We sell and rent washing equipment to contractors who clean solar arrays on low-pitched roofs and in solar parks.
They want a remote-controlled, tracked robot that drives on the modules and washes them.

1. We expect to take 200 a year at no more than 4,500 euro each, ready to run. Tooling must be paid off by the first year's robots.
2. It must clean a strip at least 1,000 mm wide in one pass, to cover a 992 mm module with a little steering error.
3. It must travel at 15 m/min or more while washing.
4. It must work for 3 hours on a charge. Customers already have chargers that give 29.2 V and 5 A.
5. Arrays slope up to 10 degrees and are wet. Gaps between modules are up to 20 mm and steps between their frames up to 4 mm.
6. It must notice the edge of the array when driving forwards or backwards. An emergency stop on the robot must cut all drives, and the robot must then stay where it is on the slope.
7. Water comes from a site pump at 3 to 4 bar, through a hose of 12 mm outside and 8 mm inside diameter. Use no more than 10 l/min.
8. The wet hose loads its attachment with up to 30 N, jerks included. The robot must not run over its own hose when it turns.
9. Two people lift it onto the array, so it may weigh 45 kg at most. To fit the van it may be 1,400 mm wide and 1,000 mm long, not counting the hose and whatever guides it.
10. It works outdoors in sun and spray and is hosed down afterwards: IP65.
11. Whatever scrubs the glass will wear. The contractor must be able to replace it on site with hand tools, without disturbing its drive.

**Design reasoning**

## What the slope, the hose and the glass ask

I size the drives at the limits: 45 kg, 10 degrees, 30 N of hose pull.

- Climbing: 77 N of weight, 30 N of hose, up to 60 × 0.5 = 30 N from the bristles and about 44 N of rolling loss make 181 N, or 3.5 N m a track at a pitch radius of 38.2 mm.
- Turning on the spot on dry glass, friction 0.7: 0.7 × 441 N × 388 mm / 4 = 30 N m. With tracks 404 mm apart that is 74 N, or 2.8 N m a track.
- Hose: 30 N at the end of a 1,062 mm arm is 32 N m at its root.

Wet grip will give out before the motors do.

## One brush ahead, its motor in the hull

| Choice | Taken | Alternative, and why it loses |
|---|---|---|
| Scrubbing | One 150 mm roller, 1,128 mm long | Two rollers: at least 868 + 150 = 1,018 mm long, over the limit |
| Brush motor | In the hull, two chains | In line at the brush's end: 1,390 of 1,400 mm even without a coupling, a 1.65 kg motor on the head, and a cable through the spray |
| Brush depth | Weight against a stop bolt | Actuator: cost, and a cable to the head |
| Track support | Rocking pairs of wheels | Fixed wheels: at a step, one wheel lifts its neighbour off the belt |
| Hose | Swivelling boom | Connection at the tail: the hose lies where the tracks reverse |
| Hull | Folded sheet on stock profile | Casting: a tool taken at 40,000 euro adds 200 euro to each of the first 200 robots |

The boom reaches 1,098 mm from its swivel, which sits 256 mm ahead of the tracks' middle. When the robot turns on the spot, the boom's tip therefore stays at least 842 mm from that middle. The robot's farthest corner sweeps 815 mm, so the hose drops just outside the turning circle. Once a post stops the boom, though, turning on far enough draws the hose across that circle.

## Tracks that follow the module frames

Each track is a bought HTD 8M belt, 1,016 mm long and 50 mm wide, with a rubber tread bonded on. It runs on 30-tooth end wheels 388 mm apart and four 20-tooth road wheels.

The road wheels sit in pairs on bogies. A 6 mm pin in a 10 mm hole, 21 mm below the pivot, lets a bogie rock 5.5 degrees each way. Over its 58 mm that is 5.5 mm between the wheels, against the 4 mm step.

The motor gives 0.32 N m × 40 × 0.55 = 7 N m at 75 rpm. Climbing and turning at once need 6.3. Speed is 75 × 30 × 8 mm = 18 m/min.

At 55% efficiency the worm doesn't lock itself. A 0.5 N m spring-applied brake on the motor holds 20 N m at the wheel; the slope and hose need 2.

The belt is set to about 250 N a run. Its 500 N acts 46.5 mm outside the outer bearing and bends the 15 mm shaft with 70 MPa. Two 6002 bearings in a separate housing take this load, so the gearbox carries torque only.

## A brush that swings without changing its chains

The head hangs on two pivots, and a countershaft runs on the same axis. One chain goes from the motor to the countershaft, 152 mm, and one from there to the brush, 133 mm. Neither changes length when the head swings.

The motor gives 3.5 N m at 333 rpm. If the bristles carried the whole 60 N estimated at the brush, at friction 0.5, they would need 60 × 0.5 × 0.075 = 2.3 N m. The 7 N m peak pulls the chain with 7 / 0.0214 = 327 N; it is rated at 9 kN.

With the arm 26 degrees below level the brush axis is 66.7 mm above the glass, so the bristles of the 150 mm brush bend by about 8 mm. The stop bolt sets this. The head swings up by hand until the brush clears the glass by 68.5 mm.

The countershaft has two bearings only, one on the chassis and one at the head's far end. A small offset between them is then a slight tilt and not a bind. The motor's extension shaft runs between a universal joint and a self-aligning bearing for the same reason.

## Hose, boom and water

The boom is a 30 × 1.5 mm tube. At the slot where the hose enters, 30 N × 782 mm on 553 mm³ gives 42 MPa. The hub turns on two 6902 bearings 27 mm apart, which see 1.2 kN each.

Two 20 mm posts on the lid's step stop the boom square to the hull. A 30 N pull presses it against one with 32 N m / 68 mm = 470 N. That bends the post's foot with 44 MPa and the spindle with 14 N m, less than half of what a downward pull does.

The weakest section is the spindle's undercut, 11.8 mm with a 6 mm bore: 32 N m on 150 mm³ is 212 MPa if the tightened shoulder gives no help. The boom's own weight adds about a tenth to that. Stainless 303 yields at about 240, which leaves next to nothing over. The spindle is therefore turned from 17-4PH stainless aged to at least 700 MPa yield, three times the 233 it then sees; it costs more to buy and turn. It still needs a proof load.

Six fan nozzles use 1.2 l/min each at 3 bar. At 4 bar that makes 8.3 l/min.

## Pieces for 200 robots a year

| Pieces | Material | Process | What it asks of the shape |
|---|---|---|---|
| Tub, lid | Aluminium 5052-H32, 2 mm | Laser, bend, weld, white powder coat | Turned-in rims; tabs close the corners |
| Frame, head beam | Aluminium 6063-T6 profile | Saw, drill, tap | Slots take the nuts |
| Carriers, links, ears, end plates | Aluminium 6061-T6, 6 to 12 mm | Laser, then bore or ream | Flat outlines |
| Track wheels | Aluminium 6061-T6 pulley bar | Saw, bore | Flanges are separate discs, pressed in |
| Axles, shafts, sleeves | Stainless 303; spindle 17-4PH | Turn | Stock hexagon or round bar |
| Boom posts | Aluminium 6061-T6 | Turn, tap | Stock round bar |
| Treads | Natural rubber | Press mould | Parts between two staggered rows of bars |
| Brush core | Aluminium 6063-T6 slotted tube | Extrude, saw, tap | Twelve slots for strip brushes |
| Chain covers | Aluminium 6061-T6 | Mill | Hollow from one side |
| Stop block, post, chain shoes | Acetal | Mill, turn | Plain wearing faces |

The price aim decides for sheet, profile and pulley bar. The tread is the one piece with a mould of its own, and the brush core needs an extrusion die.

## Power, leads and the stop

Eight lithium iron phosphate cells suit the 29.2 V charger. The pack holds 25.6 V × 20 Ah = 512 Wh. It charges through a capped socket on the rear, with the lid shut.

The stop button opens a contactor that feeds all three motor drivers. The track brakes hang on the same rail, so they close with it. No cable goes to the head. Four ultrasonic sensors look down at the corners, 145 mm ahead of the front axle line and 82 mm behind the rear one. At 18 m/min that leaves 0.48 s and 0.27 s.

## Building it and changing the bristles

The welded tub comes first, then drives, carriers, wheels and belts, wound on with the idlers slid back. The wired deck is lowered in before the cross members close over it. Then come brush motor, head frame, first chain case, hood, brush, battery, lid and boom.

Worn strips slide out to the right once the right end plate and hub are off. The chains are on the left and stay closed.

## Check against the brief

1. Price: not costed. Sheet, profile and pulley bar serve it. Tooling: not costed either; the tread's mould and the core's die have to be priced and spread over 200 robots before release.
2. Strip width: met, 1,128 mm against 1,000.
3. Speed: met, 18 m/min against 15, at the motors' rated speed.
4. Three hours: to be tested. 512 Wh / 170 W is 3.0 h with no reserve, and 170 W is an estimate. An aged pack gives less, so unless the measured draw is clearly lower, the robot needs a larger one. Charger: met for voltage and current; its plug has still to be matched to the socket.
5. Slope: missed with treads of plain natural rubber. Gaps and steps: to be tested. I expect wet treads to slide near 12 degrees. At 10 degrees and 35 kg that leaves only about 12 N for hose pull, so I expect a miss when the full 30 N pulls straight downhill. Washing uphill I expect one even with a slack hose: the bristles carry about 30 N and push back with 15, which takes a grip of (60 + 15) / (338 − 30) = 0.24. For a straight pull the tread needs a compound with a wet grip of (60 + 30 + 30) / (338 − 60) = 0.43 instead of 0.21, enough even if the bristles carry the whole 60 N, and to be proven on wet glass. The frame needs an eye for a safety line to an anchor above the array; how the line stays clear of tracks and boom has to be worked out, and decides the eye's place.
6. Stop: met for cutting the drives and for brake torque; staying put is missed with the same treads when the full hose pull is downhill, which takes a grip of (60 + 30) / 338 = 0.27. Edge sensing: to be tested; stopping short of the edge is missed with the same treads when the robot reverses down 10 degrees. Even with the brush clear of the glass they have only 12 N to stop 35 kg, which takes 35 × 0.3² / (2 × 12) = 0.13 m; the rear sensors give 82 mm. With the brush turning they don't stop it at all. A grip of 0.43 leaves 0.43 × 308 − 75 = 57 N even then, with a slack hose, and stops it in 0.03 m.
7. Water flow: met, 8.3 of 10 l/min at 4 bar. The outer end of the hose coupler has still to be matched to the site hose.
8. Hose load: to be tested at the spindle. With the brush past the array's edge and a free boom ahead over it, I estimate that 22 N would tip the robot on the level, and less when it faces downhill. The two posts therefore keep the boom from swinging farther forward than square to the hull: 30 N then hangs 62 mm ahead of the front axle, or 1.9 N m, and a level pull at the boom's height of 303 mm makes 9.1. Tipping takes 22 N × 1,124 mm = 25 N m on the level, and about 15 facing down 10 degrees if the weight's 60 N acts 150 mm above the glass. The posts also limit how far the robot can turn under its hose, and with the boom against one a 30 N pull twists the robot with up to 32 N m; at a grip of 0.43 and a mean 230 mm from their middle, the tracks resist only 0.43 × (343 − 30) × 0.23 = 31 N m on the level and less on a slope, so I expect the robot to turn. The compound's grip has to be worked out for twist, slope and pull together, and then tried on wet glass. Until then the hose must come from above or behind, and from behind when the robot washes uphill, or the boom be pinned astern. Running over the hose: to be tested, also with the boom against a post, where turning on can draw the hose across the robot's path; until then the robot must turn with its tail towards the hose's source.
9. Mass: estimated at 35 kg, and nearer 39 when the pieces are added up; to be weighed. Size: met, 1,244 of 1,400 mm wide and at most 868 of 1,000 mm long as the head swings. The boom, pinned astern, brings the length to 1,400 mm.
10. IP65: to be tested. A closed black hull would also run hot in full sun; the pack then cuts out and the brakes close. Tub and lid are therefore coated white, and a three-hour wash in full sun must show whether that keeps the pack from cutting out. Until then washing belongs in the cool hours. Natural rubber also cracks in sun and ozone, so the treads' new compound must stand both.
11. Bristle change: met. Ten socket screws at the right end come out with hexagon keys, and both chains stay closed.

The model that follows has neither the tread's new compound nor the eye for the safety line yet, and its charging socket and hose coupler aren't matched. All of these hold up its release.

design.py (build123d, millimetres) builds the pieces and their assembly, and ends with product, the parts list, where each made piece names the folder of its shop programs. Its other words: bodies: what moves as one, the first standing still; joins: how the copies of a body hold; joints: a tree, each at 0 in the pose drawn; stops: copies that meet at the end of a range; loops: pins that close a linkage; couples: gears, screws, belts and cables; followers: pushed along until they touch; rolls: how it runs on the floor; cables: drawn only; order: each copy with the way it comes from, and how far; show: about six seconds of the product at work; along: threaded on before the wire is fixed; bends: pressed aside as the other moves; yearly: how many are made in a year; spec: the ratings, loads, sizes and flows of such a product; drives: what moves each axis; tools: tool points with their payload. Part 1 of 5:

FILE: design.py
"""Tracked solar panel washing robot. X forward, Y left, Z up; the origin is on the glass under the rear wheel axis."""
import math
from collections import defaultdict
from contextlib import contextmanager
from functools import cache

from build123d import *


# ---- Standard sizes
PITCH = {3: 0.5, 4: 0.7, 5: 0.8, 6: 1, 8: 1.25}  # ISO coarse threads
CLEAR = {3: 3.4, 4: 4.5, 5: 5.5, 6: 6.6, 8: 8.5}  # clearance holes
G18, G18_PITCH, G14, G14_PITCH = 9.73, 0.907, 13.16, 1.337  # pipe threads G1/8 and G1/4
BEARINGS = {2201: (12, 32, 14), 6000: (10, 26, 8), 6001: (12, 28, 8), 6002: (15, 32, 9), 6902: (15, 28, 7), 6903: (17, 30, 7)}
KEY, KEY_SHAFT, KEY_SEAT, KEY_HUB = 4, 12, 2.5, 1.8  # DIN 6885: width, shaft, depth in shaft and in hub
LONG_KEY, SHORT_KEY = 25, 14
LEAD_IN = 0.5  # chamfer on turned edges
PRESS, DISC_PRESS, RING_PRESS = 0.05, 0.07, 0.02  # interference of stubs, of the wheels' discs, and of bearings in plates
CELL, SLOT, SLOT_LIP, SLOT_ROOM, SLOT_DEEP, PORT = 20, 6.2, 1.6, 11, 6.1, 4.2  # 20-series profile, slot 6
PORT_TAP, SUNK_HEAD = 18, 9.5  # M5 in the profile's ports; counterbore for an M5 socket head
STANDOFF_HOLE, SUNK_CONE = {3: 4.2, 4: 7.1}, 11.2  # self-clinching standoffs; ISO 10642 M5
RIVET_HOLE, GLAND_HOLE, PANEL_HOLE, SENSOR_HOLE = 3.3, 12.2, 22.3, 18.3

# ---- Body
SHEET, BEND = 2, 2  # aluminium sheet and its inside radius
REAR, FRONT, TUB_Y = -100, 490, 142
TUB_TOP, TUB_END_Z, TUB_RIM = 166, 62, 15
BELLY, BELLY_X, SLOPE_X = 18, (-38, 400), (-58, 440)
LID_Y, LID_Z, LID_TOP, LID_RIM = 138, 168, 192, 10
STEP_X, STEP_TOP = 342, 231
WALL_Y, FLOOR_Z, SEAM_Z = TUB_Y - SHEET, BELLY + SHEET, (TUB_TOP + LID_Z) / 2
TUB_OUTLINE = [(REAR, TUB_TOP), (REAR, TUB_END_Z), (SLOPE_X[0], TUB_END_Z), (BELLY_X[0], BELLY), (BELLY_X[1], BELLY), (SLOPE_X[1], TUB_END_Z), (FRONT, TUB_END_Z), (FRONT, TUB_TOP)]
LID_OUTLINE = [(FRONT, LID_Z), (FRONT, STEP_TOP), (STEP_X, STEP_TOP), (STEP_X, LID_TOP), (REAR, LID_TOP), (REAR, LID_Z)]
TUB_FOLD = [(REAR + TUB_RIM, TUB_TOP), *TUB_OUTLINE, (FRONT - TUB_RIM, TUB_TOP)]
LID_FOLD = [(FRONT - LID_RIM, LID_Z), *LID_OUTLINE, (REAR + LID_RIM, LID_Z)]
TUB_SIDE_FOLD = [(TUB_Y, BELLY), (TUB_Y, TUB_TOP), (TUB_Y - TUB_RIM, TUB_TOP)]
CHEEK_FOLD = [(LID_Y - LID_RIM, LID_Z), (LID_Y, LID_Z), (LID_Y, STEP_TOP)]
RIM_RELIEF, RIM_GAP = SHEET + BEND + 0.8, 0.3
VENT_Z, VENT_SLOT, VENT_PITCH, VENT_COUNT, VENT_HOOD_L = 208, (16, 3), 42, 5, 230  # the slots
VENT_FOLD = [(STEP_X, 227), (STEP_X, 215), (STEP_X - 10, 205)]
GASKET_T, GASKET_W = 3.2, 8
HINGE_Y, HINGE_L, HINGE_LEAF, HINGE_KNUCKLE, HINGE_T = 80, 50, 20, 5, 1
HINGE_HOLES = [(11.5, -17), (11.5, 0), (11.5, 17)]
LATCH_Y, LATCH_Z, LATCH_HOLES, LATCH_REACH = 105, 155, (-10, -28), 19.5
CATCH_REACH, CATCH_HOLES = LATCH_REACH - 0.3, [(8, -5.5), (8, 5.5)]  # the gasket takes up the bail's play
LID_HINGE, LID_OPEN = Vector(FRONT + HINGE_KNUCKLE / 2, 0, SEAM_Z), 90
STAY_FOOT, STAY_HEAD, STAY_Y = Vector(72, 0, 163), Vector(362, 0, 182), -117  # the stay's pins and the face that carries them
STAY_SHUT = (STAY_HEAD - STAY_FOOT).length
STAY_STROKE = (LID_HINGE + (STAY_HEAD - LID_HINGE).rotate(Axis.Y, LID_OPEN) - STAY_FOOT).length - STAY_SHUT
STAY_LUG_T, STAY_LUG_R, STAY_LUG_END, STAY_SCREW_Y, SHOULDER_D, SHOULDER_L = 5, 9, 392, (-85, -100), 7, 4  # DIN 923 M5
CLIP_X, LID_LEAD = (70, 170, 270), (-30, 184)  # the stop button's lead under the lid: clips, y and z
STOP_X, SWITCH_Z, AERIAL_Y, CHARGE_Y = -35, 125, 55, -55  # the aerial and the charging socket
RAIL_Z, RAIL_REAR, RAIL_Y = 125, -12, TUB_Y + CELL
RAIL_TOP, RAIL_BOTTOM = RAIL_Z + CELL, RAIL_Z - CELL
SLOT_Z = (RAIL_Z - CELL / 2, RAIL_Z + CELL / 2)
MEMBER_X, PACKING_T = (72, 246, 455), 2  # the members are short by their packing plates, to swing in under the rim
BEAM_Y, BEAM_FACE, END_CAP_T = 207, FRONT + CELL, 3

# ---- Running gear; places across the robot are distances from its middle plane
WHEELBASE, AXLE_Z = 388, 51
BELT_PITCH, BELT_TEETH, BELT_W, BELT_PLD, BELT_BACK = 8, 127, 50, 0.686, 2.6  # HTD 8M
END_TEETH, ROAD_TEETH, GROOVE_R, GROOVE_DEEP, GROOVE_FLARE, TIP_R = 30, 20, 2.65, 3.6, 8, 0.8  # HTD 8M pulley bar
END_PITCH_R, ROAD_PITCH_R = (n * BELT_PITCH / (2 * math.pi) for n in (END_TEETH, ROAD_TEETH))
BELT_R = END_PITCH_R - BELT_PLD + BELT_BACK
ROAD_Z = AXLE_Z - END_PITCH_R + ROAD_PITCH_R
TREAD_BARS, TREAD_BAR_H, TREAD_BAR_ROOT, TREAD_BAR_TIP = 40, 6, 14, 8
WHEEL_IN, WHEEL_W = 176, 52
WHEEL_OUT, TRACK_Y = WHEEL_IN + WHEEL_W, WHEEL_IN + WHEEL_W / 2
END_HOLES, END_HOLE_D, END_HOLE_R = 10, 12, 25  # lighten the end wheels
END_DISC, ROAD_DISC, DISC_T, DISC_RIM, DISC_DISH, DISC_SPIGOT, DISC_PLAY = 80, 54, 4, 4.5, 1.5, 5, 0.1
ROAD_SHOULDER, END_SHOULDER, CAP_L, CAP_RECESS = 14, 19, 9.5, 3
SEAT_IN, SEAT_OUT = WHEEL_IN + DISC_SPIGOT, WHEEL_OUT - DISC_SPIGOT
AXLE_THREAD, AXLE_PITCH, AXLE_STUD, AXLE_RELIEF, AXLE_HEX_L = 10, 1, 11.5, 1.5, 8
ROAD_HEX, IDLER_HEX, AXLE_TAP = 17, 22, 16
CARRIER_T, CARRIER_X, CARRIER_EAR = 8, (-36, 432), 132
CARRIER_Y = TUB_Y + CARRIER_T
CARRIER_BOLTS = [(-25, 120), (198, 88), (400, 88)]
CARRIER_WINDOWS = [(50, 107, 34, 78), (143, 253, 28, 78)]  # from, to, sill, top; the nose, which carries the idler, is solid
BOGIE_X, BOGIE_Z, BOGIE_HALF, LINK_T = (125, 271), 56, 29, 12  # the bogies
ROCK_ARM, ROCK_PIN, ROCK_HOLE, ROCK_DEEP = 21, 6, 10, 8
ROCK = math.degrees(2 * math.asin((ROCK_HOLE - ROCK_PIN) / 4 / ROCK_ARM))
BUSH, BUSH_OD, BUSH_L, BUSH_FLANGE, BUSH_T = 12, 14, 4, 20, 1
SLEEVE_BORE, SLEEVE_PLAY, SLEEVE_END_PLAY, SLEEVE_HEAD, SLEEVE_HEAD_T = 8.2, 0.06, 0.2, 22, 2
LINK_Y = CARRIER_Y + SLEEVE_HEAD_T + BUSH_T + LINK_T  # a bogie's sleeve stands on the carrier with its flange
SLIDE_X, SLIDE_H, SLIDE_T = (-47, 26), 40, 12  # the tensioner
SLIDE_BACK, SLIDE_ON = 15, 3  # slid right back, the belt lifts over the discs
SLIDE_BOLTS = [(-33, -11), (-33, 11)]
DRAW_X, DRAW_L, DRAW_H, DRAW_PITCH, DRAW_TAP = WHEELBASE + SLIDE_X[1] + 6, 10, 32, 22, 15
DRAW_SCREW, DRAW_BOLT = ((DRAW_X + DRAW_L / 2, AXLE_Z + way * DRAW_PITCH / 2) for way in (-1, 1))  # the upper one goes through the tub and holds the carrier's nose to it
HOUSING_D, HOUSING_L, NOSE_D, NOSE_END, HOUSING_PCD = 60, 20, 40, 170, 50
HOUSING_Y, PILOT_H, HOUSING_SEAT, NOSE_HOLE = WALL_Y - HOUSING_L, 3, 160, NOSE_D + 0.3
SEAL_SHAFT, SEAL_OD, SEAL_W = 15, 26, 7  # DIN 3760
GEARBOX_W, GEARBOX_X, GEARBOX_Z, WORM_X, TRACK_MOTOR_D, TRACK_MOTOR_L = 42, (-29, 53), (-29, 33), 26, 57, 74
GEARBOX_Y, GEARBOX_TAP, MOTOR_LEAD_Z = HOUSING_Y - GEARBOX_W / 2, 13, 95
BRAKE_D, BRAKE_L = 46, 25  # on the track motor's back
DRIVE_SHAFT_IN, DRIVE_KEYS = 84, (GEARBOX_Y + 2, TRACK_Y - 5)

# ---- Head; its own coordinates have the origin on the pivot and x along the arm
PIVOT_X, PIVOT_Z, ARM_ANGLE, HEAD_UP = 544, RAIL_Z, 22, 30
HEAD_DOWN = 4  # the stop bolt's working setting, which bends the bristles by 8; its thread sets it from -3 to 10
CHAIN_PITCH, SPROCKET_TEETH, SPROCKET_L, SPROCKET_T, SPROCKET_HUB = 9.525, 14, 18, 5.3, 28  # 06B-1
ARM, CASE = 133, 152  # 0.4 short of 14 and 16 pitches, so that each chain has slack for its shoe
SPROCKET_R = CHAIN_PITCH / 2 / math.sin(math.pi / SPROCKET_TEETH)
CHAIN_RUN, CHAIN_BACK, CHAIN_Z = SPROCKET_R * math.cos(math.pi / SPROCKET_TEETH), 4.3, SPROCKET_L - 5  # pins from the centre line, plates from the pins, teeth from the hub's end
ARM_SHOE, CASE_SHOE, SHOE_LIFT, SHOE_TRAVEL = 67, 105, 7, 10  # a shoe lifts each slack run; its slots take up 0.8% of wear
SHOE_W, SHOE_H, SHOE_FOOT, SHOE_R, SHOE_NOSE, SHOE_SCREWS = 24, 21, 5, 40, 7.5, [(-6, -6), (6, -6)]
SHOE_CROWN = CHAIN_RUN + CHAIN_BACK - SHOE_LIFT
HEAD_BEAM_X, HEAD_Y = 46, 595
HEAD_BACK, HEAD_FACE, HEAD_H = HEAD_BEAM_X - CELL / 2, HEAD_BEAM_X + CELL / 2, 3 * CELL
PLATE_T, PLATE_R, PLATE_LIP_HOLE = 10, 30, 24
PLATE_Y, RING_Y = HEAD_Y + PLATE_T, HEAD_Y + BEARINGS[6001][2]  # outer faces of the end plates and of the brush's bearings
CORNER_X, CORNER_LEGS, CORNER_T, CORNER_SCREW = 88, (45, 30), 5, 21
LUG_Y, LUG_T, LUG_R = 182, 6, 16
EAR_Y = LUG_Y + LUG_T + BUSH_T
FOOT_T, FOOT_L, FOOT_SCREW, FOOT_TAP = 15, 24, 18.5, 11
STOP_T, STOP_Y, STOP_REACH, STOP_BOTTOM, STOP_BOLT_Z, STOP_SCREW_Y = 4, 35, 39, 82, 95, 15
STOP_BEND, BRACKET_BEND, PIVOT_HOLE = 5, 4, 8.1
STOP_FOLD = [(STOP_REACH, STOP_Y), (0, STOP_Y), (0, -STOP_Y), (STOP_REACH, -STOP_Y)]
BLOCK_W, BLOCK_BACK, BLOCK_TOP, BLOCK_HEEL, BLOCK_SCREW_Y = 50, 12, 22, 20, 14
STOP_FACE = BLOCK_HEEL * math.cos(math.radians(ARM_ANGLE + HEAD_DOWN)) - HEAD_H / 2 * math.sin(math.radians(ARM_ANGLE + HEAD_DOWN))
STOP_POST_D, STOP_POST_FOOT, RAISED = 16, 11, math.radians(HEAD_UP - ARM_ANGLE)
STOP_POST_L = round(PIVOT_X - BEAM_FACE - STOP_T + (BLOCK_BACK - (CELL + STOP_POST_D) / 2 * math.sin(RAISED)) / math.cos(RAISED), 1)
BRACKET_T, SENSOR_Z, SENSOR_Y, SENSOR_X = 3, 76, 198, 533
FRONT_SENSOR_FOLD = [(0, RAIL_TOP), (0, SENSOR_Z), (36, SENSOR_Z)]
REAR_SENSOR_X, REAR_SENSOR_Y, REAR_SENSOR_W, REAR_SENSOR_SCREWS = -82, 194, 34, [(-9, 93), (9, 93)]
REAR_SENSOR_FOLD = [(0, 99), (0, SENSOR_Z), (REAR_SENSOR_Y + 16 - TUB_Y, SENSOR_Z)]
SENSOR_TOP, SENSOR_LEAD = 10, 3.5
FRONT_GLAND, REAR_GLAND_Z = (120, 92), 112
HOOD_Y, HOOD_T, HOOD_R, HOOD_TOP, HOOD_FRONT, HOOD_HEEL = 575, 1.2, 69, 94, 160, 12
HOOD_BACK = HEAD_FACE + HOOD_T
HOOD_CENTRE = (HOOD_BACK + HOOD_R, HOOD_TOP - HOOD_R)
HOOD_FOLD = [(HOOD_BACK, HOOD_HEEL), (HOOD_BACK, HOOD_TOP), (HOOD_FRONT, HOOD_TOP)]
HOOD_NOTCH = (HEAD_Y - CORNER_LEGS[1] - 1, HEAD_H / 2 + 1)
HOOD_SCREW_Y = (-540, -270, 0, 270, 540)
RIB_T, RIB_H, RIB_NOSE, RIB_ANGLE, RIB_SCREW, RIB_SCREW_ANGLE = 8, 10, 12, 75, 6, 55
NOZZLE_X, NOZZLE_PITCH, NOZZLES, TUBE_H, TUBE_D, TUBE_BORE, TEE_HALF, TEE_CORE = 147, 196, 6, 22, 8, 5.5, 22, 5
NOZZLE_Y = [(k - (NOZZLES - 1) / 2) * NOZZLE_PITCH for k in range(NOZZLES)]
FEED_ANGLE = 75  # the feed tee's branch leans back from the nozzles' axis
BRUSH_D, BRUSH_L, STRIPS, STRIP_TIP = 150, 1128, 12, 30
CORE_D, CORE_BORE, CORE_FLOOR, CORE_SLOT, CORE_NECK, CORE_LIP = 54, 38.2, 20.6, 8.6, 5.4, 1.8
CORE_RIB, CORE_PORT, CORE_PCD, CORE_TAP, CORE_PILOT = 8, 3.3, 32, 16, 25  # three ribs with ports for the hubs' M4 screws
CORE_PORTS = [at.position for at in PolarLocations(CORE_PCD / 2, 3, 180 / STRIPS)]
CORE_Y = BRUSH_L / 2 + 0.5  # the hubs' flanges leave the strips 1 mm of end play
HUB_FLANGE, HUB_T, HUB_SPIGOT, HUB_BOSS, HUB_END = 60, 4, 5, 24, 16
STUB_D, STUB_SEAT, STUB_FLOAT = 16, 14, 1  # the free stub floats either way in its bearing
CASE_Y, COVER_H, COVER_WALL, COVER_BOSS, COVER_SINK, COVER_EDGE = 212, 28, 3, 14, 5, 2
COVER_POST, COVER_POST_H = 9, 21.5  # beside the chain the bosses are slim
COVER_Y = CASE_Y + PLATE_T
CASE_SCREW_X = (36, 72)  # on the centre line, clear of chain and sprocket
POST_X, POST_D = (465, 483), 12
JACK_D, JACK_PLATE_Y, JACK_PLATE_R, COLLAR_D, COLLAR_L, COLLAR_SPIGOT = 20, 278, 24, 52, 22, 30
COLLAR_SEAL = 35  # DIN 3760
SHIM_D, SHIM_T, END_TAP = 18, 1, 14
MOTOR_X = PIVOT_X - CASE * math.cos(math.radians(ARM_ANGLE))
MOTOR_Z = PIVOT_Z + CASE * math.sin(math.radians(ARM_ANGLE))
MOTOR_Y, MOTOR_D, MOTOR_GEAR_L, MOTOR_L, MOTOR_BOSS, MOTOR_PCD, MOTOR_SHAFT_L = 58, 56, 50, 142, 32, 44, 26
MOTOR_PLATE_T, MOTOR_PLATE_R, MOTOR_SCREW_Y = 3, 33, (26, 42)
MOTOR_FOLD = [(MEMBER_X[2] - CELL / 2, 18), (MEMBER_X[2] - CELL / 2, MOTOR_Y + MOTOR_PLATE_T), (MOTOR_X + 12, MOTOR_Y + MOTOR_PLATE_T)]
CARDAN_D, CARDAN_L, CARDAN_GRIP = 25, 56, 16  # universal joint DIN 808
CARDAN_Y = MOTOR_Y + MOTOR_SHAFT_L - CARDAN_GRIP
CARDAN_KEYS = (CARDAN_Y + CARDAN_GRIP / 2, CARDAN_Y + CARDAN_L - CARDAN_GRIP / 2)
SWING_SEAT, V_RING_D, V_RING_W = 8, 21, 4.5  # depth of the self-aligning bearing's seat; V-ring 14 A
V_RING_BORE, V_RING_LIP = SEAL_SHAFT - 0.7, 0.6  # it is stretched onto the shaft, and its lip is bent back by the block
ARCH_R, ARCH_T, ARCH_Y, ARCH_SCREW, ARCH_TAP, ARCH_FOAM, NOTCH_R = 22, 12, TUB_Y - TUB_RIM, 17.5, 10, 5, 25.5

# ---- Swivel and boom; heights count from the top of the step
SWIVEL_X, BOOM_ANGLE = 450, 32
BASE_L, BASE_W, BASE_H, BASE_FOOT_W, BASE_FOOT_T, BASE_RING, BASE_TOP, OUTLET_Z = 52, 40, 32, 64, 4, 36, 40, 17
BASE_SCREWS, SPINDLE_TAP, OUTLET_TAP = (40, 52), 19.5, 9.5
BACKING_W, BACKING_T = 160, 6  # welded in from wall to wall of the step, it carries the boom's moment
SPINDLE_THREAD, SWIVEL_PITCH, SPINDLE_STUD, SPINDLE_HEX, SPINDLE_TIP, SPINDLE_TOP, WATERWAY = 14, 1.5, 17, 19, 12, 99, 6
SWIVEL_D, SWIVEL_Z, SWIVEL_SEATS = 42, (42, 94), (46, 73)
UNION_PLAY, UNION_GROOVE, UNION_GROOVE_W, UNION_SCREW_Z, UNION_SCREW_ANGLES = 0.04, 26, 5.2, 89, (-75, -165)  # two set screws hold the head in the bearings' bore
INDEX_PLUNGER_D, INDEX_PLUNGER_PITCH, INDEX_PLUNGER_THREAD, INDEX_PLUNGER_PIN, INDEX_PLUNGER_TRAVEL = 8, 1, 15, 4, 4  # it parks the boom
INDEX_PLUNGER_AF, INDEX_PLUNGER_HEX, INDEX_PLUNGER_KNOB, INDEX_PLUNGER_KNOBH = 10, 5, 18, 17
PARK_HOLE, PARK_ANGLES = INDEX_PLUNGER_PIN + 0.2, [turn - 90 for turn in (-BOOM_ANGLE, 0, BOOM_ANGLE)]  # astern and to either side
PLUNGER_Y, PLUNGER_Z, PLUNGER_LUG_R = SWIVEL_D / 2 + 0.5 + INDEX_PLUNGER_THREAD, 46, 8  # the boom's weld passes over the lug
PLUNGER_PLATE_T, PLUNGER_SHOULDER, PLUNGER_WEB, PLUNGER_ROOT_R = 8, 10, 26, 2.5  # the plunger's bracket
PLUNGER_FACE = (BASE_SCREWS[1] + PLUNGER_PLATE_T) / 2
O_RING, O_RING_Z, O_GROOVE_W = (9.5, 1.5), (89, 94), 2.1
CLIP_Z, CLIP_GROOVE, CLIP_W = 80, 14.3, 1.1  # DIN 471
UNION_D, UNION_TOP, INLET_Z, INLET_FACE, INLET_SPOT = 33, 117, 105, 14, 17
BOOM_D, BOOM_WALL, BOOM_Z, BOOM_END, BOOM_SLOT, BOOM_SLOT_W = 30, 1.5, 72, 1056, (280, 385), 14
BOOM_POST_D, BOOM_POST_L, BOOM_POST_TAP = 20, BOOM_Z + 10, 24
BOOM_POSTS = [((BOOM_D + BOOM_POST_D) / 2, y) for y in (-68, 68)]  # from the swivel's axis; they stop the boom square to the hull
HOSE_D, HOSE_BORE, BARB_SEAT, HOSE_KNEES = 12, 8, 20, (230, 410)
HOSE_START = INLET_FACE + BARB_SEAT
PLUG_D, PLUG_T, PLUG_L, COUPLER_D, COUPLER_L = 32, 6, 15, 17, 36
COUPLER_THREAD, COUPLER_STUD, PLUG_TAP = 16, 11, 14  # M16 x 1.5: the supply hose pulls on the boom, not on the hose in it

# ---- Electrics, all
BATTERY, BATTERY_X = (144, 176, 119), (MEMBER_X[0] + MEMBER_X[1]) / 2
BATTERY_Z, TRAY_H, TRAY_PLAY, TRAY_RELIEF, STRAP_W, PAD_T = FLOOR_Z + SHEET, 22, 2, 4, 40, 6
TRAY_WINDOW = (100, 130)
HANDLE, HANDLE_BAR, HANDLE_Y = (100, 10, 28), 6, 45
PLUG_AT, PLUG_W, PLUG_H = (205, -72), 8, 18
DECK_X, DECK_Y, DECK_Z, DECK_T = (253, 393), 122, 32, 3
DECK_TOP = DECK_Z + DECK_T
DECK_SCREWS = [(x, y) for x in (265, 383) for y in (-114, 114)]
DRIVER, DRIVER_X, DRIVER_Y, DRIVER_HOLES = (80, 52, 24), 333, (-90, -34, 22), [(-36, 0), (36, 0)]
UNIT_FOOT = 3
DRIVER_TERMINALS = {"motor": (-26, -14), "supply": (-26, 14), "signal": (26, 0)}
BRAKE_TERMINAL = (26, -8)
ROW_X, EAR_PITCH = 272, 42
UNITS = {"Fuse holder": (-79, 22, 25), "Contactor": (-24, 32, 40), "Distribution block": (30, 32, 22), "Receiver": (82, 28, 14)}  # y, width, height
BOARD, BOARD_T, BOARD_AT, BOARD_Z, BOARD_HOLES = (84, 62), 1.6, (333, 87), DECK_Z + 10, (75, 53)
SOCKETS = {"right driver": (-22, -25), "brush driver": (-6, -25), "left driver": (10, -25), "supply": (24, -25),
           "rear right sensor": (-24, 25), "rear left sensor": (-12, 25), "receiver": (0, 25), "front right sensor": (12, 25),
           "front left sensor": (24, 25), "coil": (-37, -9), "stop": (-37, 9)}

UP = (Align.CENTER, Align.CENTER, Align.MIN)
DOWN = (Align.CENTER, Align.CENTER, Align.MAX)
CUT = Mode.SUBTRACT


# ---- Sketches and features that many pieces share
def turn_at(a, b, c):
    """Degrees by which the path a, b, c turns left at b."""
    return (math.degrees(math.atan2(c[1] - b[1], c[0] - b[0]) - math.atan2(b[1] - a[1], b[0] - a[0])) + 180) % 360 - 180


def rounded_path(corners, radii):
    """Lines through the corners, joined by arcs; a radius of 0 leaves a corner sharp."""
    last = Vector(corners[0])
    for a, b, c, r in zip(corners, corners[1:], corners[2:], radii):
        turn, here = turn_at(a, b, c), Vector(b)
        reach = r * math.tan(math.radians(abs(turn) / 2))
        start, end = here + (Vector(a) - here).normalized() * reach, here + (Vector(c) - here).normalized() * reach
        Line(last, start)
        if r:
            RadiusArc(start, end, -math.copysign(r, turn))
        last = end
    Line(last, Vector(corners[-1]))


def folded(corners, thickness, radii, plane):
    """Section of a bent sheet: corners of one face, the metal on their left, inside radii at the bends."""
    radii = radii if isinstance(radii, list) else [radii] * (len(corners) - 2)
    turns = [turn_at(*three) for three in zip(corners, corners[1:], corners[2:])]
    lefts = [(Vector(b) - Vector(a)).normalized().rotate(Axis.Z, 90) for a, b in zip(corners, corners[1:])]
    others = [tuple(Vector(p) + (m + n) * thickness / (1 + m.dot(n)))[:2] for p, m, n in zip(corners, lefts[:1] + lefts, lefts + lefts[-1:])]
    with BuildSketch(plane) as section:
        with BuildLine():
            rounded_path(corners, [r + thickness * (t > 0) for r, t in zip(radii, turns)])
            rounded_path(others, [r + thickness * (t < 0) for r, t in zip(radii, turns)])
            Line(corners[0], others[0])
            Line(corners[-1], others[-1])
        make_face()
    return section.sketch


def wrapped(corners):
    """Side view of a sheet body, with the radii of the sheet that is bent round it."""
    with BuildSketch(Plane.XZ) as side:
        with BuildLine():
            rounded_path(corners, [BEND + SHEET * (turn_at(*three) > 0) for three in zip(corners, corners[1:], corners[2:])])
            Line(corners[-1], corners[0])
        make_face()
    return side.sketch


def half_section(corners, edge=LEAD_IN, sharp=()):
    """Half section of a turned piece from (diameter, z) corners, anticlockwise; square outside corners get a lead-in."""
    points, outline = [(d / 2, z) for d, z in corners], []
    for k, (a, b, c) in enumerate(zip(points[-1:] + points, points, points[1:] + points[:1])):
        if edge and b[0] and k not in sharp and abs(turn_at(a, b, c) - 90) < 1:
            outline += [Vector(b) + (Vector(p) - Vector(b)).normalized() * edge for p in (a, c)]
        else:
            outline.append(Vector(b))
    with BuildSketch(Plane.XZ) as half:
        Polygon(*outline, align=None)
    return half.sketch


def ring_section(bore, outside, start, end, edge=LEAD_IN):
    return half_section([(bore, start), (outside, start), (outside, end), (bore, end)], edge)


def drill_point(d):
    return d / 2 / math.tan(math.radians(59))


def drilled(d, depth):
    """A blind hole down from each current location, with the drill's point."""
    Cylinder(d / 2, depth, align=DOWN, mode=CUT)
    with Locations((0, 0, -depth)):
        Cone(0, d / 2, drill_point(d), align=DOWN, mode=CUT)


def tapped(d, depth, pitch=None):
    """A blind thread down from each current location; the core hole runs three pitches on."""
    pitch = pitch or PITCH[d]
    Cylinder(d / 2, depth, align=DOWN, mode=CUT)
    drilled(round((d - pitch) * 20) / 20, depth + 3 * pitch)


def through(d, depth):
    Cylinder(d / 2, depth, align=DOWN, mode=CUT)


def keyseat(z, length):
    """DIN 6885 seat on the +X side of a 12 mm shaft."""
    with BuildSketch(Plane.YZ.offset(KEY_SHAFT / 2 - KEY_SEAT)) as seat:
        with Locations((0, z)):
            SlotOverall(length, KEY, rotation=90)
    return seat.sketch


def keyed_bore():
    Circle(KEY_SHAFT / 2, mode=CUT)
    Rectangle(KEY_SHAFT / 2 + KEY_HUB, KEY, align=(Align.MIN, Align.CENTER), mode=CUT)


def tangent_outline(circles):
    """The outline drawn tight round circles (x, y, r), listed anticlockwise; r = 0 is a corner, and a circle with r < 0 presses in from outside."""
    runs = []
    for (x0, y0, r0), (x1, y1, r1) in zip(circles, circles[1:] + circles[:1]):
        out = math.atan2(y1 - y0, x1 - x0) - math.acos((r0 - r1) / math.hypot(x1 - x0, y1 - y0))
        runs.append((out, (x0 + r0 * math.cos(out), y0 + r0 * math.sin(out)), (x1 + r1 * math.cos(out), y1 + r1 * math.sin(out))))
    for (before, _, start), (after, end, onward), (x, y, r) in zip(runs[-1:] + runs, runs, circles):
        middle = before + (after - before) % (2 * math.pi) / 2 - math.pi * (r < 0)
        if r:
            ThreePointArc(start, (x + r * math.cos(middle), y + r * math.sin(middle)), end)
        Line(end, onward)


def profile(cells):
    """20-series slotted profile: 20 along X, cells x 20 along Y."""
    mouth, lip, room, floor = CELL / 2, CELL / 2 - SLOT_LIP, SLOT_ROOM / 2, CELL / 2 - SLOT_DEEP
    half = [(mouth, SLOT / 2), (lip, SLOT / 2), (lip, room), (room + 1.1, room), (floor, floor - 1)]
    hollow = [(8.2, 2.7), (6.2, 2.7), (2.8, 6.1), (-2.8, 6.1), (-6.2, 2.7), (-8.2, 2.7)]
    middles = [(k - (cells - 1) / 2) * CELL for k in range(cells)]
    with BuildSketch() as section:
        RectangleRounded(CELL, cells * CELL, 1.5)
        with Locations(*[Location((0, y), a) for y in middles for a in (0, 180)], Location((0, middles[-1]), 90), Location((0, middles[0]), -90)):
            Polygon(*half, *[(x, -y) for x, y in half[::-1]], align=None, mode=CUT)
        with Locations(*[(0, y) for y in middles]):
            Circle(PORT / 2, mode=CUT)
        with Locations(*[(0, y + CELL / 2) for y in middles[:-1]]):
            Polygon(*hollow, *[(-x, -y) for x, y in hollow], align=None, mode=CUT)
    return section.sketch


def toothed_bar(teeth):
    """HTD 8M pulley bar: round grooves with flared flanks and rounded tips."""
    radius, flare = teeth * BELT_PITCH / (2 * math.pi) - BELT_PLD, math.radians(GROOVE_FLARE)
    mouth = GROOVE_R / math.cos(flare) + GROOVE_DEEP * math.tan(flare)
    with BuildSketch() as groove:
        with BuildLine():
            tangent_outline([(0, 0, GROOVE_R), (GROOVE_DEEP, -mouth, 0), (GROOVE_DEEP, mouth, 0)])
        make_face()
    with BuildSketch() as bar:
        Circle(radius)
        with PolarLocations(radius - GROOVE_DEEP + GROOVE_R, teeth):
            add(groove.sketch, mode=CUT)
        fillet([v for v in bar.vertices() if math.hypot(v.X, v.Y) > radius - 0.01], TIP_R)
    return bar.sketch


def wheel_section(teeth):
    with BuildSketch() as wheel:
        add(toothed_bar(teeth))
        if teeth == END_TEETH:
            with PolarLocations(END_HOLE_R, END_HOLES, 180 / END_HOLES):
                Circle(END_HOLE_D / 2, mode=CUT)
    return wheel.sketch


def core_section():
    with BuildSketch() as core:
        Circle(CORE_D / 2)
        Circle(CORE_BORE / 2, mode=CUT)
        with Locations(*CORE_PORTS):
            Circle(CORE_RIB / 2)
            Circle(CORE_PORT / 2, mode=CUT)
        with PolarLocations(CORE_FLOOR, STRIPS):
            Rectangle(CORE_D / 2 - CORE_LIP - CORE_FLOOR, CORE_SLOT, align=(Align.MIN, Align.CENTER), mode=CUT)
            Rectangle(CORE_D / 2, CORE_NECK, align=(Align.MIN, Align.CENTER), mode=CUT)
    return core.sketch


def on_track(s, r):
    """The point s along the belt's pitch line, from behind the rear wheel over the top, at radius r of the end wheels."""
    s, quarter = s % (BELT_TEETH * BELT_PITCH), END_PITCH_R * math.pi / 2
    if s > BELT_TEETH * BELT_PITCH / 2:
        x, y = on_track(-s, r)
        return x, -y
    run = min(max(s - quarter, 0), WHEELBASE)
    return run - r * math.cos((s - run) / END_PITCH_R), r * math.sin((s - run) / END_PITCH_R)


def tread_row(phase):
    """Outline of one row of tread bars about the two end wheels."""
    step, root = BELT_TEETH * BELT_PITCH / TREAD_BARS, AXLE_Z - TREAD_BAR_H
    bar = [(-TREAD_BAR_ROOT / 2, root), (-TREAD_BAR_TIP / 2, AXLE_Z), (TREAD_BAR_TIP / 2, AXLE_Z), (TREAD_BAR_ROOT / 2, root), (step / 2, root)]
    return [on_track((k + phase) * step + s, r) for k in range(TREAD_BARS) for s, r in bar][::-1]


def facing(x, y, z, out, along=None):
    """A place whose Z axis points out."""
    along = along or ((1, 0, 0) if abs(out[0]) < 0.9 else (0, 1, 0))
    return Location(Plane((x, y, z), x_dir=along, z_dir=out))


def across(x, y, z, side):
    """A place on the left (side 1) or right (side -1), y from the middle plane, with its Z axis outward."""
    return facing(x, side * y, z, (0, side, 0))


# ---- Tub and lid
def corner_tabs(outside, rim, edge, up):
    """The end walls run on into the corners under the side rims, so that only a seam is left to weld shut."""
    root, tip, wall = edge - up * RIM_RELIEF, edge - up * (SHEET + RIM_GAP), outside - SHEET
    with BuildSketch(Plane.YZ.offset(REAR), Plane.YZ.offset(FRONT - SHEET)) as tabs:
        with Locations(*[(side * (outside - rim + wall) / 2, (root + tip) / 2) for side in (-1, 1)]):
            Rectangle(rim - SHEET, abs(tip - root))
        fillet([v for v in tabs.vertices() if math.hypot(abs(v.X) - wall, v.Y - tip) < 0.01], BEND)
    return tabs.sketch


@cache
def make_tub_floor():
    with BuildPart() as floor:
        extrude(folded(TUB_FOLD, SHEET, BEND, Plane.XZ), amount=WALL_Y, both=True)
        with Locations(*[((REAR + FRONT) / 2, side * (TUB_Y - RIM_GAP / 2), TUB_TOP) for side in (-1, 1)]):
            Box(FRONT - REAR, 2 * TUB_RIM + RIM_GAP, RIM_RELIEF, align=DOWN, mode=CUT)  # room for the sides' rims
        extrude(corner_tabs(TUB_Y, TUB_RIM, TUB_TOP, 1), amount=SHEET, dir=(1, 0, 0))
        with Locations(*[(x, y, FLOOR_Z) for x, y in DECK_SCREWS]):
            through(STANDOFF_HOLE[4], SHEET)  # self-clinching standoffs M4
        with Locations(*[facing(FRONT, side * HINGE_Y + y, SEAM_Z - z, (1, 0, 0)) for side in (-1, 1) for z, y in HINGE_HOLES],
                       *[facing(REAR, side * LATCH_Y, LATCH_Z + z, (-1, 0, 0)) for side in (-1, 1) for z in LATCH_HOLES]):
            through(RIVET_HOLE, SHEET)
        with Locations(*[facing(FRONT, side * FRONT_GLAND[0], FRONT_GLAND[1], (1, 0, 0)) for side in (-1, 1)],
                       *[facing(REAR, y, SWITCH_Z, (-1, 0, 0)) for y in (AERIAL_Y, CHARGE_Y)]):
            through(GLAND_HOLE, SHEET)
        with Locations(facing(REAR, 0, SWITCH_Z, (-1, 0, 0))):
            through(PANEL_HOLE, SHEET)
    return floor.part


def carrier_holes():
    """The holes that tub side and carrier share."""
    with Locations((0, AXLE_Z)):
        Circle(NOSE_HOLE / 2, mode=CUT)
        with PolarLocations(HOUSING_PCD / 2, 4, 45):
            Circle(CLEAR[5] / 2, mode=CUT)
    with Locations(*CARRIER_BOLTS, DRAW_BOLT):
        Circle(CLEAR[5] / 2, mode=CUT)
    with Locations(*[(x, BOGIE_Z) for x in BOGIE_X]):
        Circle(CLEAR[8] / 2, mode=CUT)


def tub_side(left):
    with BuildPart() as side:
        extrude(folded(TUB_SIDE_FOLD, SHEET, BEND, Plane.YZ.offset(REAR)), amount=FRONT - REAR, dir=(1, 0, 0))
        extrude(wrapped(TUB_OUTLINE), amount=TUB_Y, dir=(0, 1, 0), mode=Mode.INTERSECT)
        with BuildSketch(Plane.XZ.offset(-TUB_Y), mode=Mode.PRIVATE) as web:
            with Locations(((REAR + FRONT) / 2, TUB_TOP / 2)):
                Rectangle(FRONT - REAR, TUB_TOP)
            carrier_holes()
            with Locations(*[(x, z) for x in MEMBER_X for z in SLOT_Z]):
                Circle(CLEAR[5] / 2, mode=CUT)
            with Locations(*[(REAR_SENSOR_X + x, z) for x, z in REAR_SENSOR_SCREWS]):
                Circle(CLEAR[4] / 2, mode=CUT)
            with Locations((REAR_SENSOR_X, REAR_GLAND_Z)):
                Circle(GLAND_HOLE / 2, mode=CUT)
        extrude(web.sketch, amount=TUB_RIM, mode=Mode.INTERSECT)
        if left:
            with Locations(*[(MOTOR_X + x, ARCH_Y + ARCH_T / 2, TUB_TOP) for x in (-ARCH_SCREW, ARCH_SCREW)]):
                through(CLEAR[4], SHEET)
        else:
            mirror(about=Plane.XZ, mode=Mode.REPLACE)
    return side.part


@cache
def make_tub_side_left():
    return tub_side(True)


@cache
def make_tub_side_right():
    return tub_side(False)


@cache
def make_lid_top():
    with BuildPart() as top:
        extrude(folded(LID_FOLD, SHEET, BEND, Plane.XZ), amount=LID_Y - SHEET, both=True)
        with Locations(*[((REAR + FRONT) / 2, side * (LID_Y - RIM_GAP / 2), LID_Z) for side in (-1, 1)]):
            Box(FRONT - REAR, 2 * LID_RIM + RIM_GAP, RIM_RELIEF, align=UP, mode=CUT)  # room for the cheeks' rims
        extrude(corner_tabs(LID_Y, LID_RIM, LID_Z, -1), amount=SHEET, dir=(1, 0, 0))
        with Locations(*[facing(FRONT, side * HINGE_Y + y, SEAM_Z + z, (1, 0, 0)) for side in (-1, 1) for z, y in HINGE_HOLES],
                       *[facing(REAR, side * LATCH_Y + y, LATCH_Z + CATCH_REACH + z, (-1, 0, 0)) for side in (-1, 1) for z, y in CATCH_HOLES]):
            through(RIVET_HOLE, SHEET)
        with Locations((STOP_X, 0, LID_TOP)):
            through(PANEL_HOLE, SHEET)
        with Locations(*[(SWIVEL_X + x, y, STEP_TOP) for x, y in BOOM_POSTS]):
            through(CLEAR[8], SHEET)
        with Locations((SWIVEL_X, 0, STEP_TOP)), GridLocations(*BASE_SCREWS, 2, 2):
            through(CLEAR[5], SHEET)
        with BuildSketch(Plane.YZ.offset(STEP_X)):
            with Locations((0, VENT_Z)), GridLocations(VENT_PITCH, 1, VENT_COUNT, 1):
                SlotOverall(*VENT_SLOT)
        extrude(amount=SHEET, mode=CUT)
    return top.part


def arch(radius, height, mode=Mode.ADD):
    """A round-headed outline about the current location, reaching down by height."""
    Circle(radius, mode=mode)
    Rectangle(2 * radius, height, align=(Align.CENTER, Align.MAX), mode=mode)


def lid_cheek(left):
    with BuildPart() as cheek:
        extrude(folded(CHEEK_FOLD, SHEET, BEND, Plane.YZ.offset(REAR)), amount=FRONT - REAR, dir=(1, 0, 0))
        extrude(wrapped(LID_OUTLINE), amount=LID_Y, dir=(0, 1, 0), mode=Mode.INTERSECT)
        if left:
            with BuildSketch(Plane.XZ):  # notch for the brush motor's shaft
                with Locations((MOTOR_X, MOTOR_Z)):
                    arch(NOTCH_R, NOTCH_R)
            extrude(amount=-LID_Y, mode=CUT)
        else:
            mirror(about=Plane.XZ, mode=Mode.REPLACE)
    return cheek.part


@cache
def make_lid_cheek_left():
    return lid_cheek(True)


@cache
def make_lid_cheek_right():
    return lid_cheek(False)


@cache
def make_vent_hood():
    with BuildPart() as hood:
        extrude(folded(VENT_FOLD[::-1], SHEET, BEND, Plane.XZ), amount=VENT_HOOD_L / 2, both=True)
    return hood.part


@cache
def make_stay_lug():
    """A gusset in the corner of the lid's step."""
    riser, roof = STEP_X + SHEET, STEP_TOP - SHEET
    with BuildPart() as lug:
        with BuildSketch():
            with BuildLine():
                tangent_outline([(STAY_HEAD.X, STAY_HEAD.Z, STAY_LUG_R), (STAY_LUG_END, roof, 0), (riser + 3, roof, 0), (riser, roof - 3, 0), (riser, LID_TOP + 4, 0)])
            make_face()
            with Locations((STAY_HEAD.X, STAY_HEAD.Z)):
                Circle(5 / 2, mode=CUT)  # M5
        extrude(amount=STAY_LUG_T)
    return lug.part


STAY_BRACKET_HOLES = [y - STAY_Y + CORNER_T for y in STAY_SCREW_Y]


@cache
def make_stay_bracket():
    """Cut from the corner angles' bar; its long leg lies on the rear cross member."""
    with BuildPart() as bracket:
        with BuildSketch():
            Rectangle(CORNER_LEGS[0], CORNER_T, align=Align.MIN)
            Rectangle(CORNER_T, CORNER_LEGS[1], align=Align.MIN)
        extrude(amount=CELL / 2, both=True)
        with Locations(*[facing(x, 0, 0, (0, -1, 0)) for x in STAY_BRACKET_HOLES]):
            through(CLEAR[5], CORNER_T)
        with Locations(facing(0, STAY_FOOT.Z - RAIL_TOP, 0, (-1, 0, 0))):
            through(5, CORNER_T)  # M5
    return bracket.part


@cache
def make_lid_gasket():
    length, width = FRONT - REAR - 2 * (SHEET + BEND), 2 * (LID_Y - LID_RIM + GASKET_W)
    with BuildPart() as gasket:
        with BuildSketch():
            with Locations(((REAR + FRONT) / 2, 0)):
                RectangleRounded(length, width, 3)
                RectangleRounded(length - 2 * GASKET_W, width - 2 * GASKET_W, 1, mode=CUT)
            with Locations((MOTOR_X, LID_Y)):
                Rectangle(2 * (ARCH_R + ARCH_FOAM), 4 * GASKET_W, mode=CUT)
        extrude(amount=GASKET_T)
    return gasket.part


@cache
def make_notch_seal():
    with BuildPart() as seal:
        with BuildSketch():
            arch(ARCH_R + ARCH_FOAM, 2 * ARCH_R)
            arch(ARCH_R, 2 * ARCH_R, CUT)
            with Locations((0, TUB_TOP - MOTOR_Z)):
                Rectangle(4 * ARCH_R, 4 * ARCH_R, align=(Align.CENTER, Align.MAX), mode=CUT)
        extrude(amount=GASKET_W)
    return seal.part


# ---- Frame
def slotted_bar(cells, length, ends):
    """A length of profile along Z with M5 in the ports of the named ends (0, 1)."""
    with BuildPart() as bar:
        extrude(profile(cells), amount=length)
        for end in ends:
            with Locations(facing(0, 0, end * length, (0, 0, 2 * end - 1))), GridLocations(1, CELL, 1, cells):
                through(5, PORT_TAP)
    return bar.part


def sunk_screw_holes(places):
    """M5 socket heads sink from a profile's +X face to the slot's floor."""
    with Locations(*[facing(CELL / 2, y, z, (1, 0, 0)) for z in places for y in (-CELL / 2, CELL / 2)]):
        through(SUNK_HEAD, SLOT_DEEP)
        through(CLEAR[5], CELL)


@cache
def make_side_rail():
    blank = slotted_bar(2, FRONT - RAIL_REAR, [1])
    with BuildPart() as rail:
        add(blank)
        sunk_screw_holes([x - RAIL_REAR for x in MEMBER_X])
    return rail.part


@cache
def make_cross_member():
    return slotted_bar(2, 2 * WALL_Y - PACKING_T, [0, 1])


@cache
def make_packing_plate():
    with BuildPart() as plate:
        with BuildSketch():
            RectangleRounded(CELL, 2 * CELL, 1.5)
            with GridLocations(1, CELL, 1, 2):
                Circle(CLEAR[5] / 2, mode=CUT)
        extrude(amount=PACKING_T)
    return plate.part


@cache
def make_front_beam():
    blank = slotted_bar(2, 2 * BEAM_Y, [])
    with BuildPart() as beam:
        add(blank)
        sunk_screw_holes([BEAM_Y + side * (TUB_Y + CELL / 2) for side in (-1, 1)])
    return beam.part


# ---- Running gear
@cache
def make_carrier():
    back, nose = CARRIER_X
    with BuildPart() as carrier:
        with BuildSketch() as plate:
            Polygon((back, BELLY), (BELLY_X[1], BELLY), (nose, AXLE_Z - 18), (nose, RAIL_BOTTOM), (RAIL_REAR - 1, RAIL_BOTTOM), (RAIL_REAR - 1, CARRIER_EAR), (back, CARRIER_EAR), align=None)
            fillet([v for v in plate.vertices() if v.Y != RAIL_BOTTOM or v.X == nose], 4)
            carrier_holes()
            for start, end, sill, top in CARRIER_WINDOWS:
                with Locations((start, sill)):
                    RectangleRounded(end - start, top - sill, 8, align=Align.MIN, mode=CUT)
            with Locations(*[(x, BOGIE_Z - ROCK_ARM) for x in BOGIE_X]):
                Circle(ROCK_PIN / 2, mode=CUT)  # reamed
            with Locations(*[(WHEELBASE + x, AXLE_Z + z) for x, z in SLIDE_BOLTS]):
                Circle(6 / 2, mode=CUT)  # M6
            with Locations(DRAW_SCREW):
                Circle(5 / 2, mode=CUT)  # M5
        extrude(amount=CARRIER_T)
    return carrier.part


@cache
def make_bogie_link():
    drop = ROAD_Z - BOGIE_Z
    with BuildPart() as link:
        with BuildSketch():
            with BuildLine():
                tangent_outline([(-BOGIE_HALF, drop, 13), (BOGIE_HALF, drop, 13), (0, 0, 14)])
            make_face()
            Circle(BUSH_OD / 2, mode=CUT)  # H7
            with Locations((-BOGIE_HALF, drop), (BOGIE_HALF, drop)):
                Circle(AXLE_THREAD / 2, mode=CUT)  # M10 x 1
        extrude(amount=LINK_T)
        with Locations(facing(0, -ROCK_ARM, 0, (0, 0, -1))):
            through(ROCK_HOLE, ROCK_DEEP)  # the stop pin stands in it, and its floor keeps the pin in
    return link.part


@cache
def make_tension_slide():
    with BuildPart() as slide:
        with BuildSketch():
            with Locations((sum(SLIDE_X) / 2, 0)):
                RectangleRounded(SLIDE_X[1] - SLIDE_X[0], SLIDE_H, 3)
            Circle(AXLE_THREAD / 2, mode=CUT)  # M10 x 1
            with Locations(*[(x + (SLIDE_BACK - SLIDE_ON) / 2, z) for x, z in SLIDE_BOLTS]):
                SlotCenterToCenter(SLIDE_BACK + SLIDE_ON, CLEAR[6], mode=CUT)
        extrude(amount=SLIDE_T)
        with Locations(facing(SLIDE_X[1], 0, SLIDE_T / 2, (1, 0, 0))):
            tapped(5, DRAW_TAP)
    return slide.part


@cache
def make_draw_lug():
    with BuildPart() as lug:
        Box(DRAW_L, DRAW_H, SLIDE_T, align=UP)
        with Locations((0, 0, SLIDE_T)), GridLocations(1, DRAW_PITCH, 1, 2):
            through(CLEAR[5], SLIDE_T)
        with Locations(facing(DRAW_L / 2, 0, SLIDE_T / 2, (1, 0, 0))):
            through(CLEAR[5], DRAW_L)
    return lug.part


def pivot_sleeve(plate):
    length, d = plate + 2 * BUSH_T + SLEEVE_END_PLAY, BUSH - SLEEVE_PLAY
    with BuildPart() as sleeve:
        revolve(half_section([(SLEEVE_BORE, 0), (d, 0), (d, length), (SLEEVE_HEAD, length), (SLEEVE_HEAD, length + SLEEVE_HEAD_T), (SLEEVE_BORE, length + SLEEVE_HEAD_T)], 0.3), Axis.Z)
    return sleeve.part


@cache
def make_bogie_sleeve():
    return pivot_sleeve(LINK_T)


@cache
def make_head_sleeve():
    return pivot_sleeve(LUG_T)


def bore_section(d, start, end, mouths):
    """The room of a bore between two heights, with a lead-in at the named mouths (0 below, 1 above)."""
    low = [(d + 2 * LEAD_IN, start), (d, start + LEAD_IN)] if 0 in mouths else [(d, start)]
    high = [(d, end - LEAD_IN), (d + 2 * LEAD_IN, end)] if 1 in mouths else [(d, end)]
    return half_section([(0, start), *low, *high, (0, end)], 0)


def free_wheel(teeth, bearing):
    with BuildPart() as wheel:
        extrude(wheel_section(teeth), amount=WHEEL_W)
        revolve(bore_section(BEARINGS[bearing][1], 0, WHEEL_W, (0, 1)), Axis.Z, mode=CUT)  # one seat for both bearings and discs
    return wheel.part


@cache
def make_road_wheel():
    return free_wheel(ROAD_TEETH, 6000)


@cache
def make_idler_wheel():
    return free_wheel(END_TEETH, 6002)

@cache
def make_drive_wheel():
    seat = BEARINGS[6002][1]
    with BuildPart() as wheel:
        with BuildSketch():
            add(wheel_section(END_TEETH))
            keyed_bore()
        extrude(amount=WHEEL_W)
        revolve(bore_section(seat, 0, DISC_SPIGOT, (0,)), Axis.Z, mode=CUT)
        revolve(bore_section(seat, WHEEL_W - DISC_SPIGOT, WHEEL_W, (1,)), Axis.Z, mode=CUT)
        revolve(bore_section(KEY_SHAFT, DISC_SPIGOT, WHEEL_W - DISC_SPIGOT, (0, 1)), Axis.Z, mode=CUT)
    return wheel.part


def disc(d, bearing, shoulder):
    spigot, hole, dish = BEARINGS[bearing][1] + DISC_PRESS, shoulder + 1, d - 2 * DISC_RIM
    with BuildPart() as flange:
        revolve(half_section([(hole, DISC_PLAY - DISC_SPIGOT), (spigot, DISC_PLAY - DISC_SPIGOT), (spigot, 0), (d, 0), (d, DISC_T), (dish, DISC_T),
                              (dish - 2 * DISC_DISH, DISC_T - DISC_DISH), (hole, DISC_T - DISC_DISH)]), Axis.Z)
    return flange.part


@cache
def make_road_disc():
    return disc(ROAD_DISC, 6000, ROAD_SHOULDER)


@cache
def make_end_disc():
    return disc(END_DISC, 6002, END_SHOULDER)


def hexagon(flats, start, end):
    with BuildSketch(Plane.XY.offset(start)) as bar:
        RegularPolygon(flats / 2, 6, major_radius=False)
    return extrude(bar.sketch, amount=end - start, mode=Mode.PRIVATE)


def axle(face, flats, shoulder, bearing):
    """A stub axle from hexagon bar; face is where it seats, from the robot's middle."""
    journal, tip, corners = BEARINGS[bearing][0], SEAT_OUT + 2 - face, flats * 1.2
    relief = AXLE_THREAD - 1.4 * AXLE_PITCH
    with BuildPart() as stub:
        revolve(half_section([(0, -AXLE_STUD), (AXLE_THREAD - 1.5, -AXLE_STUD), (AXLE_THREAD, 0.75 - AXLE_STUD), (AXLE_THREAD, -AXLE_RELIEF), (relief, -AXLE_RELIEF), (relief, 0),
                              (flats - 1, 0), (corners, 1.4), (corners, AXLE_HEX_L - 1.4), (flats - 1, AXLE_HEX_L), (shoulder, AXLE_HEX_L),
                              (shoulder, SEAT_IN - face), (journal, SEAT_IN - face), (journal, tip), (0, tip)], sharp=(3,)), Axis.Z)
        add(hexagon(flats, -AXLE_STUD, tip), mode=Mode.INTERSECT)
        with Locations((0, 0, tip)):
            tapped(6, AXLE_TAP)
    return stub.part


@cache
def make_road_axle():
    return axle(LINK_Y, ROAD_HEX, ROAD_SHOULDER, 6000)


@cache
def make_idler_axle():
    return axle(CARRIER_Y + SLIDE_T, IDLER_HEX, END_SHOULDER, 6002)


def spacer(bore, outside, length):
    with BuildPart() as tube:
        revolve(ring_section(bore, outside, 0, length, 0.3), Axis.Z)
    return tube.part


@cache
def make_road_spacer():
    return spacer(BEARINGS[6000][0] + 0.2, ROAD_SHOULDER, SEAT_OUT - SEAT_IN - 2 * BEARINGS[6000][2])


@cache
def make_idler_spacer():
    return spacer(BEARINGS[6002][0] + 0.2, END_SHOULDER, SEAT_OUT - SEAT_IN - 2 * BEARINGS[6002][2])


def axle_cap(outside, bearing):
    pilot = BEARINGS[bearing][0] + 0.2
    with BuildPart() as cap:
        revolve(half_section([(pilot, 0), (outside, 0), (outside, CAP_L), (CLEAR[6], CAP_L), (CLEAR[6], CAP_RECESS), (pilot, CAP_RECESS)], 0.3, (3, 4)), Axis.Z)
    return cap.part


@cache
def make_road_cap():
    return axle_cap(ROAD_SHOULDER, 6000)


@cache
def make_end_cap():
    return axle_cap(END_SHOULDER, 6002)


@cache
def make_bearing_housing():
    seat, deep, end = BEARINGS[6002][1], HOUSING_SEAT - HOUSING_Y, NOSE_END - HOUSING_Y
    with BuildPart() as housing:
        revolve(half_section([(seat, 0), (HOUSING_D, 0), (HOUSING_D, HOUSING_L), (NOSE_D, HOUSING_L), (NOSE_D, end), (END_SHOULDER, end),
                              (END_SHOULDER, deep + SEAL_W + 0.5), (SEAL_OD, deep + SEAL_W + 0.5), (SEAL_OD, deep), (seat, deep)], sharp=(5, 6)), Axis.Z)
        with Locations((0, 0, HOUSING_L)), PolarLocations(HOUSING_PCD / 2, 4, 45):
            through(CLEAR[5], HOUSING_L)
    return housing.part


@cache
def make_drive_shaft():
    """Heights are distances from the robot's middle plane."""
    journal, _, wide = BEARINGS[6002]
    inner, outer, tip = HOUSING_Y + PILOT_H + wide, HOUSING_SEAT - wide, SEAT_OUT - 1
    with BuildPart() as shaft:
        revolve(half_section([(0, DRIVE_SHAFT_IN), (KEY_SHAFT, DRIVE_SHAFT_IN), (KEY_SHAFT, HOUSING_Y + 1), (journal, HOUSING_Y + 1), (journal, inner),
                              (END_SHOULDER, inner), (END_SHOULDER, outer), (journal, outer), (journal, SEAT_IN), (KEY_SHAFT, SEAT_IN), (KEY_SHAFT, tip), (0, tip)]), Axis.Z)
        with Locations((0, 0, tip)):
            tapped(6, AXLE_TAP - 3)
        for z in DRIVE_KEYS:
            extrude(keyseat(z, LONG_KEY), amount=KEY, mode=CUT)
    return shaft.part


@cache
def make_tread():
    with BuildPart() as tread:
        for phase, way in ((0, 1), (0.5, -1)):  # two rows of bars, half a step apart
            with BuildSketch():
                Polygon(*tread_row(phase), align=None)
                with Locations((WHEELBASE / 2, 0)):
                    SlotCenterToCenter(WHEELBASE, 2 * BELT_R, mode=CUT)
            extrude(amount=way * BELT_W / 2)
    return tread.part


# ---- Head mount
def foot(height, pitch):
    """Ties a plate (on its Y = 0 face) to a profile (on its X = 0 face)."""
    with BuildPart() as block:
        Box(FOOT_T, FOOT_L, height, align=(Align.MIN, Align.MIN, Align.CENTER))
        for z in (-pitch / 2, pitch / 2):
            with Locations(facing(FOOT_T, FOOT_SCREW, z, (1, 0, 0))):
                through(CLEAR[5], FOOT_T)
            with Locations(facing(FOOT_T / 2, 0, z, (0, -1, 0))):
                tapped(5, FOOT_TAP)
    return block.part


@cache
def make_lug_foot():
    return foot(2 * CELL, CELL)


@cache
def make_ear_foot():
    return foot(HEAD_H, 2 * CELL)


@cache
def make_pivot_lug():
    back = BEAM_FACE - PIVOT_X
    with BuildPart() as lug:
        with BuildSketch():
            with BuildLine():
                tangent_outline([(back, CELL, 0), (back, -CELL, 0), (back + FOOT_T, -CELL, 0), (0, 0, LUG_R), (back + FOOT_T, CELL, 0)])
            make_face()
            Circle(PIVOT_HOLE / 2, mode=CUT)
            with Locations((back + FOOT_T / 2, 0)), GridLocations(1, CELL, 1, 2):
                Circle(CLEAR[5] / 2, mode=CUT)
        extrude(amount=LUG_T)
    return lug.part


def ear_outline(radius):
    with BuildSketch() as ear:
        with BuildLine():
            tangent_outline([(0, 0, radius), (HEAD_BACK - 12, -HEAD_H / 2, 0), (HEAD_BACK, -HEAD_H / 2, 0), (HEAD_BACK, HEAD_H / 2, 0), (HEAD_BACK - 12, HEAD_H / 2, 0)])
        make_face()
        with Locations((HEAD_BACK - FOOT_T / 2, 0)), GridLocations(1, 2 * CELL, 1, 2):
            Circle(CLEAR[5] / 2, mode=CUT)
    return ear.sketch


@cache
def make_pivot_ear():
    with BuildPart() as ear:
        extrude(ear_outline(LUG_R), amount=LUG_T, dir=(0, 0, 1))
        Hole(BUSH_OD / 2)  # H7
    return ear.part


def seat_size(bearing):
    """Diameter and depth of a bearing's seat in a plate."""
    _, outside, wide = BEARINGS[bearing]
    return outside - RING_PRESS, wide


def bearing_seat(bearing, depth=None):
    """A tight seat down from each current location, with a lead-in and a lip that touches the outer ring only."""
    seat, wide = seat_size(bearing)
    through(PLATE_LIP_HOLE, PLATE_T)
    through(seat, depth or wide)
    Cone(seat / 2, seat / 2 + LEAD_IN, LEAD_IN, align=DOWN, mode=CUT)


@cache
def make_shaft_bracket():
    """It stands clear of the countershaft, and catches it while the end plate is off."""
    with BuildPart() as bracket:
        extrude(ear_outline(JACK_PLATE_R), amount=PLATE_T, dir=(0, 0, 1))
        Hole(PLATE_LIP_HOLE / 2)
    return bracket.part
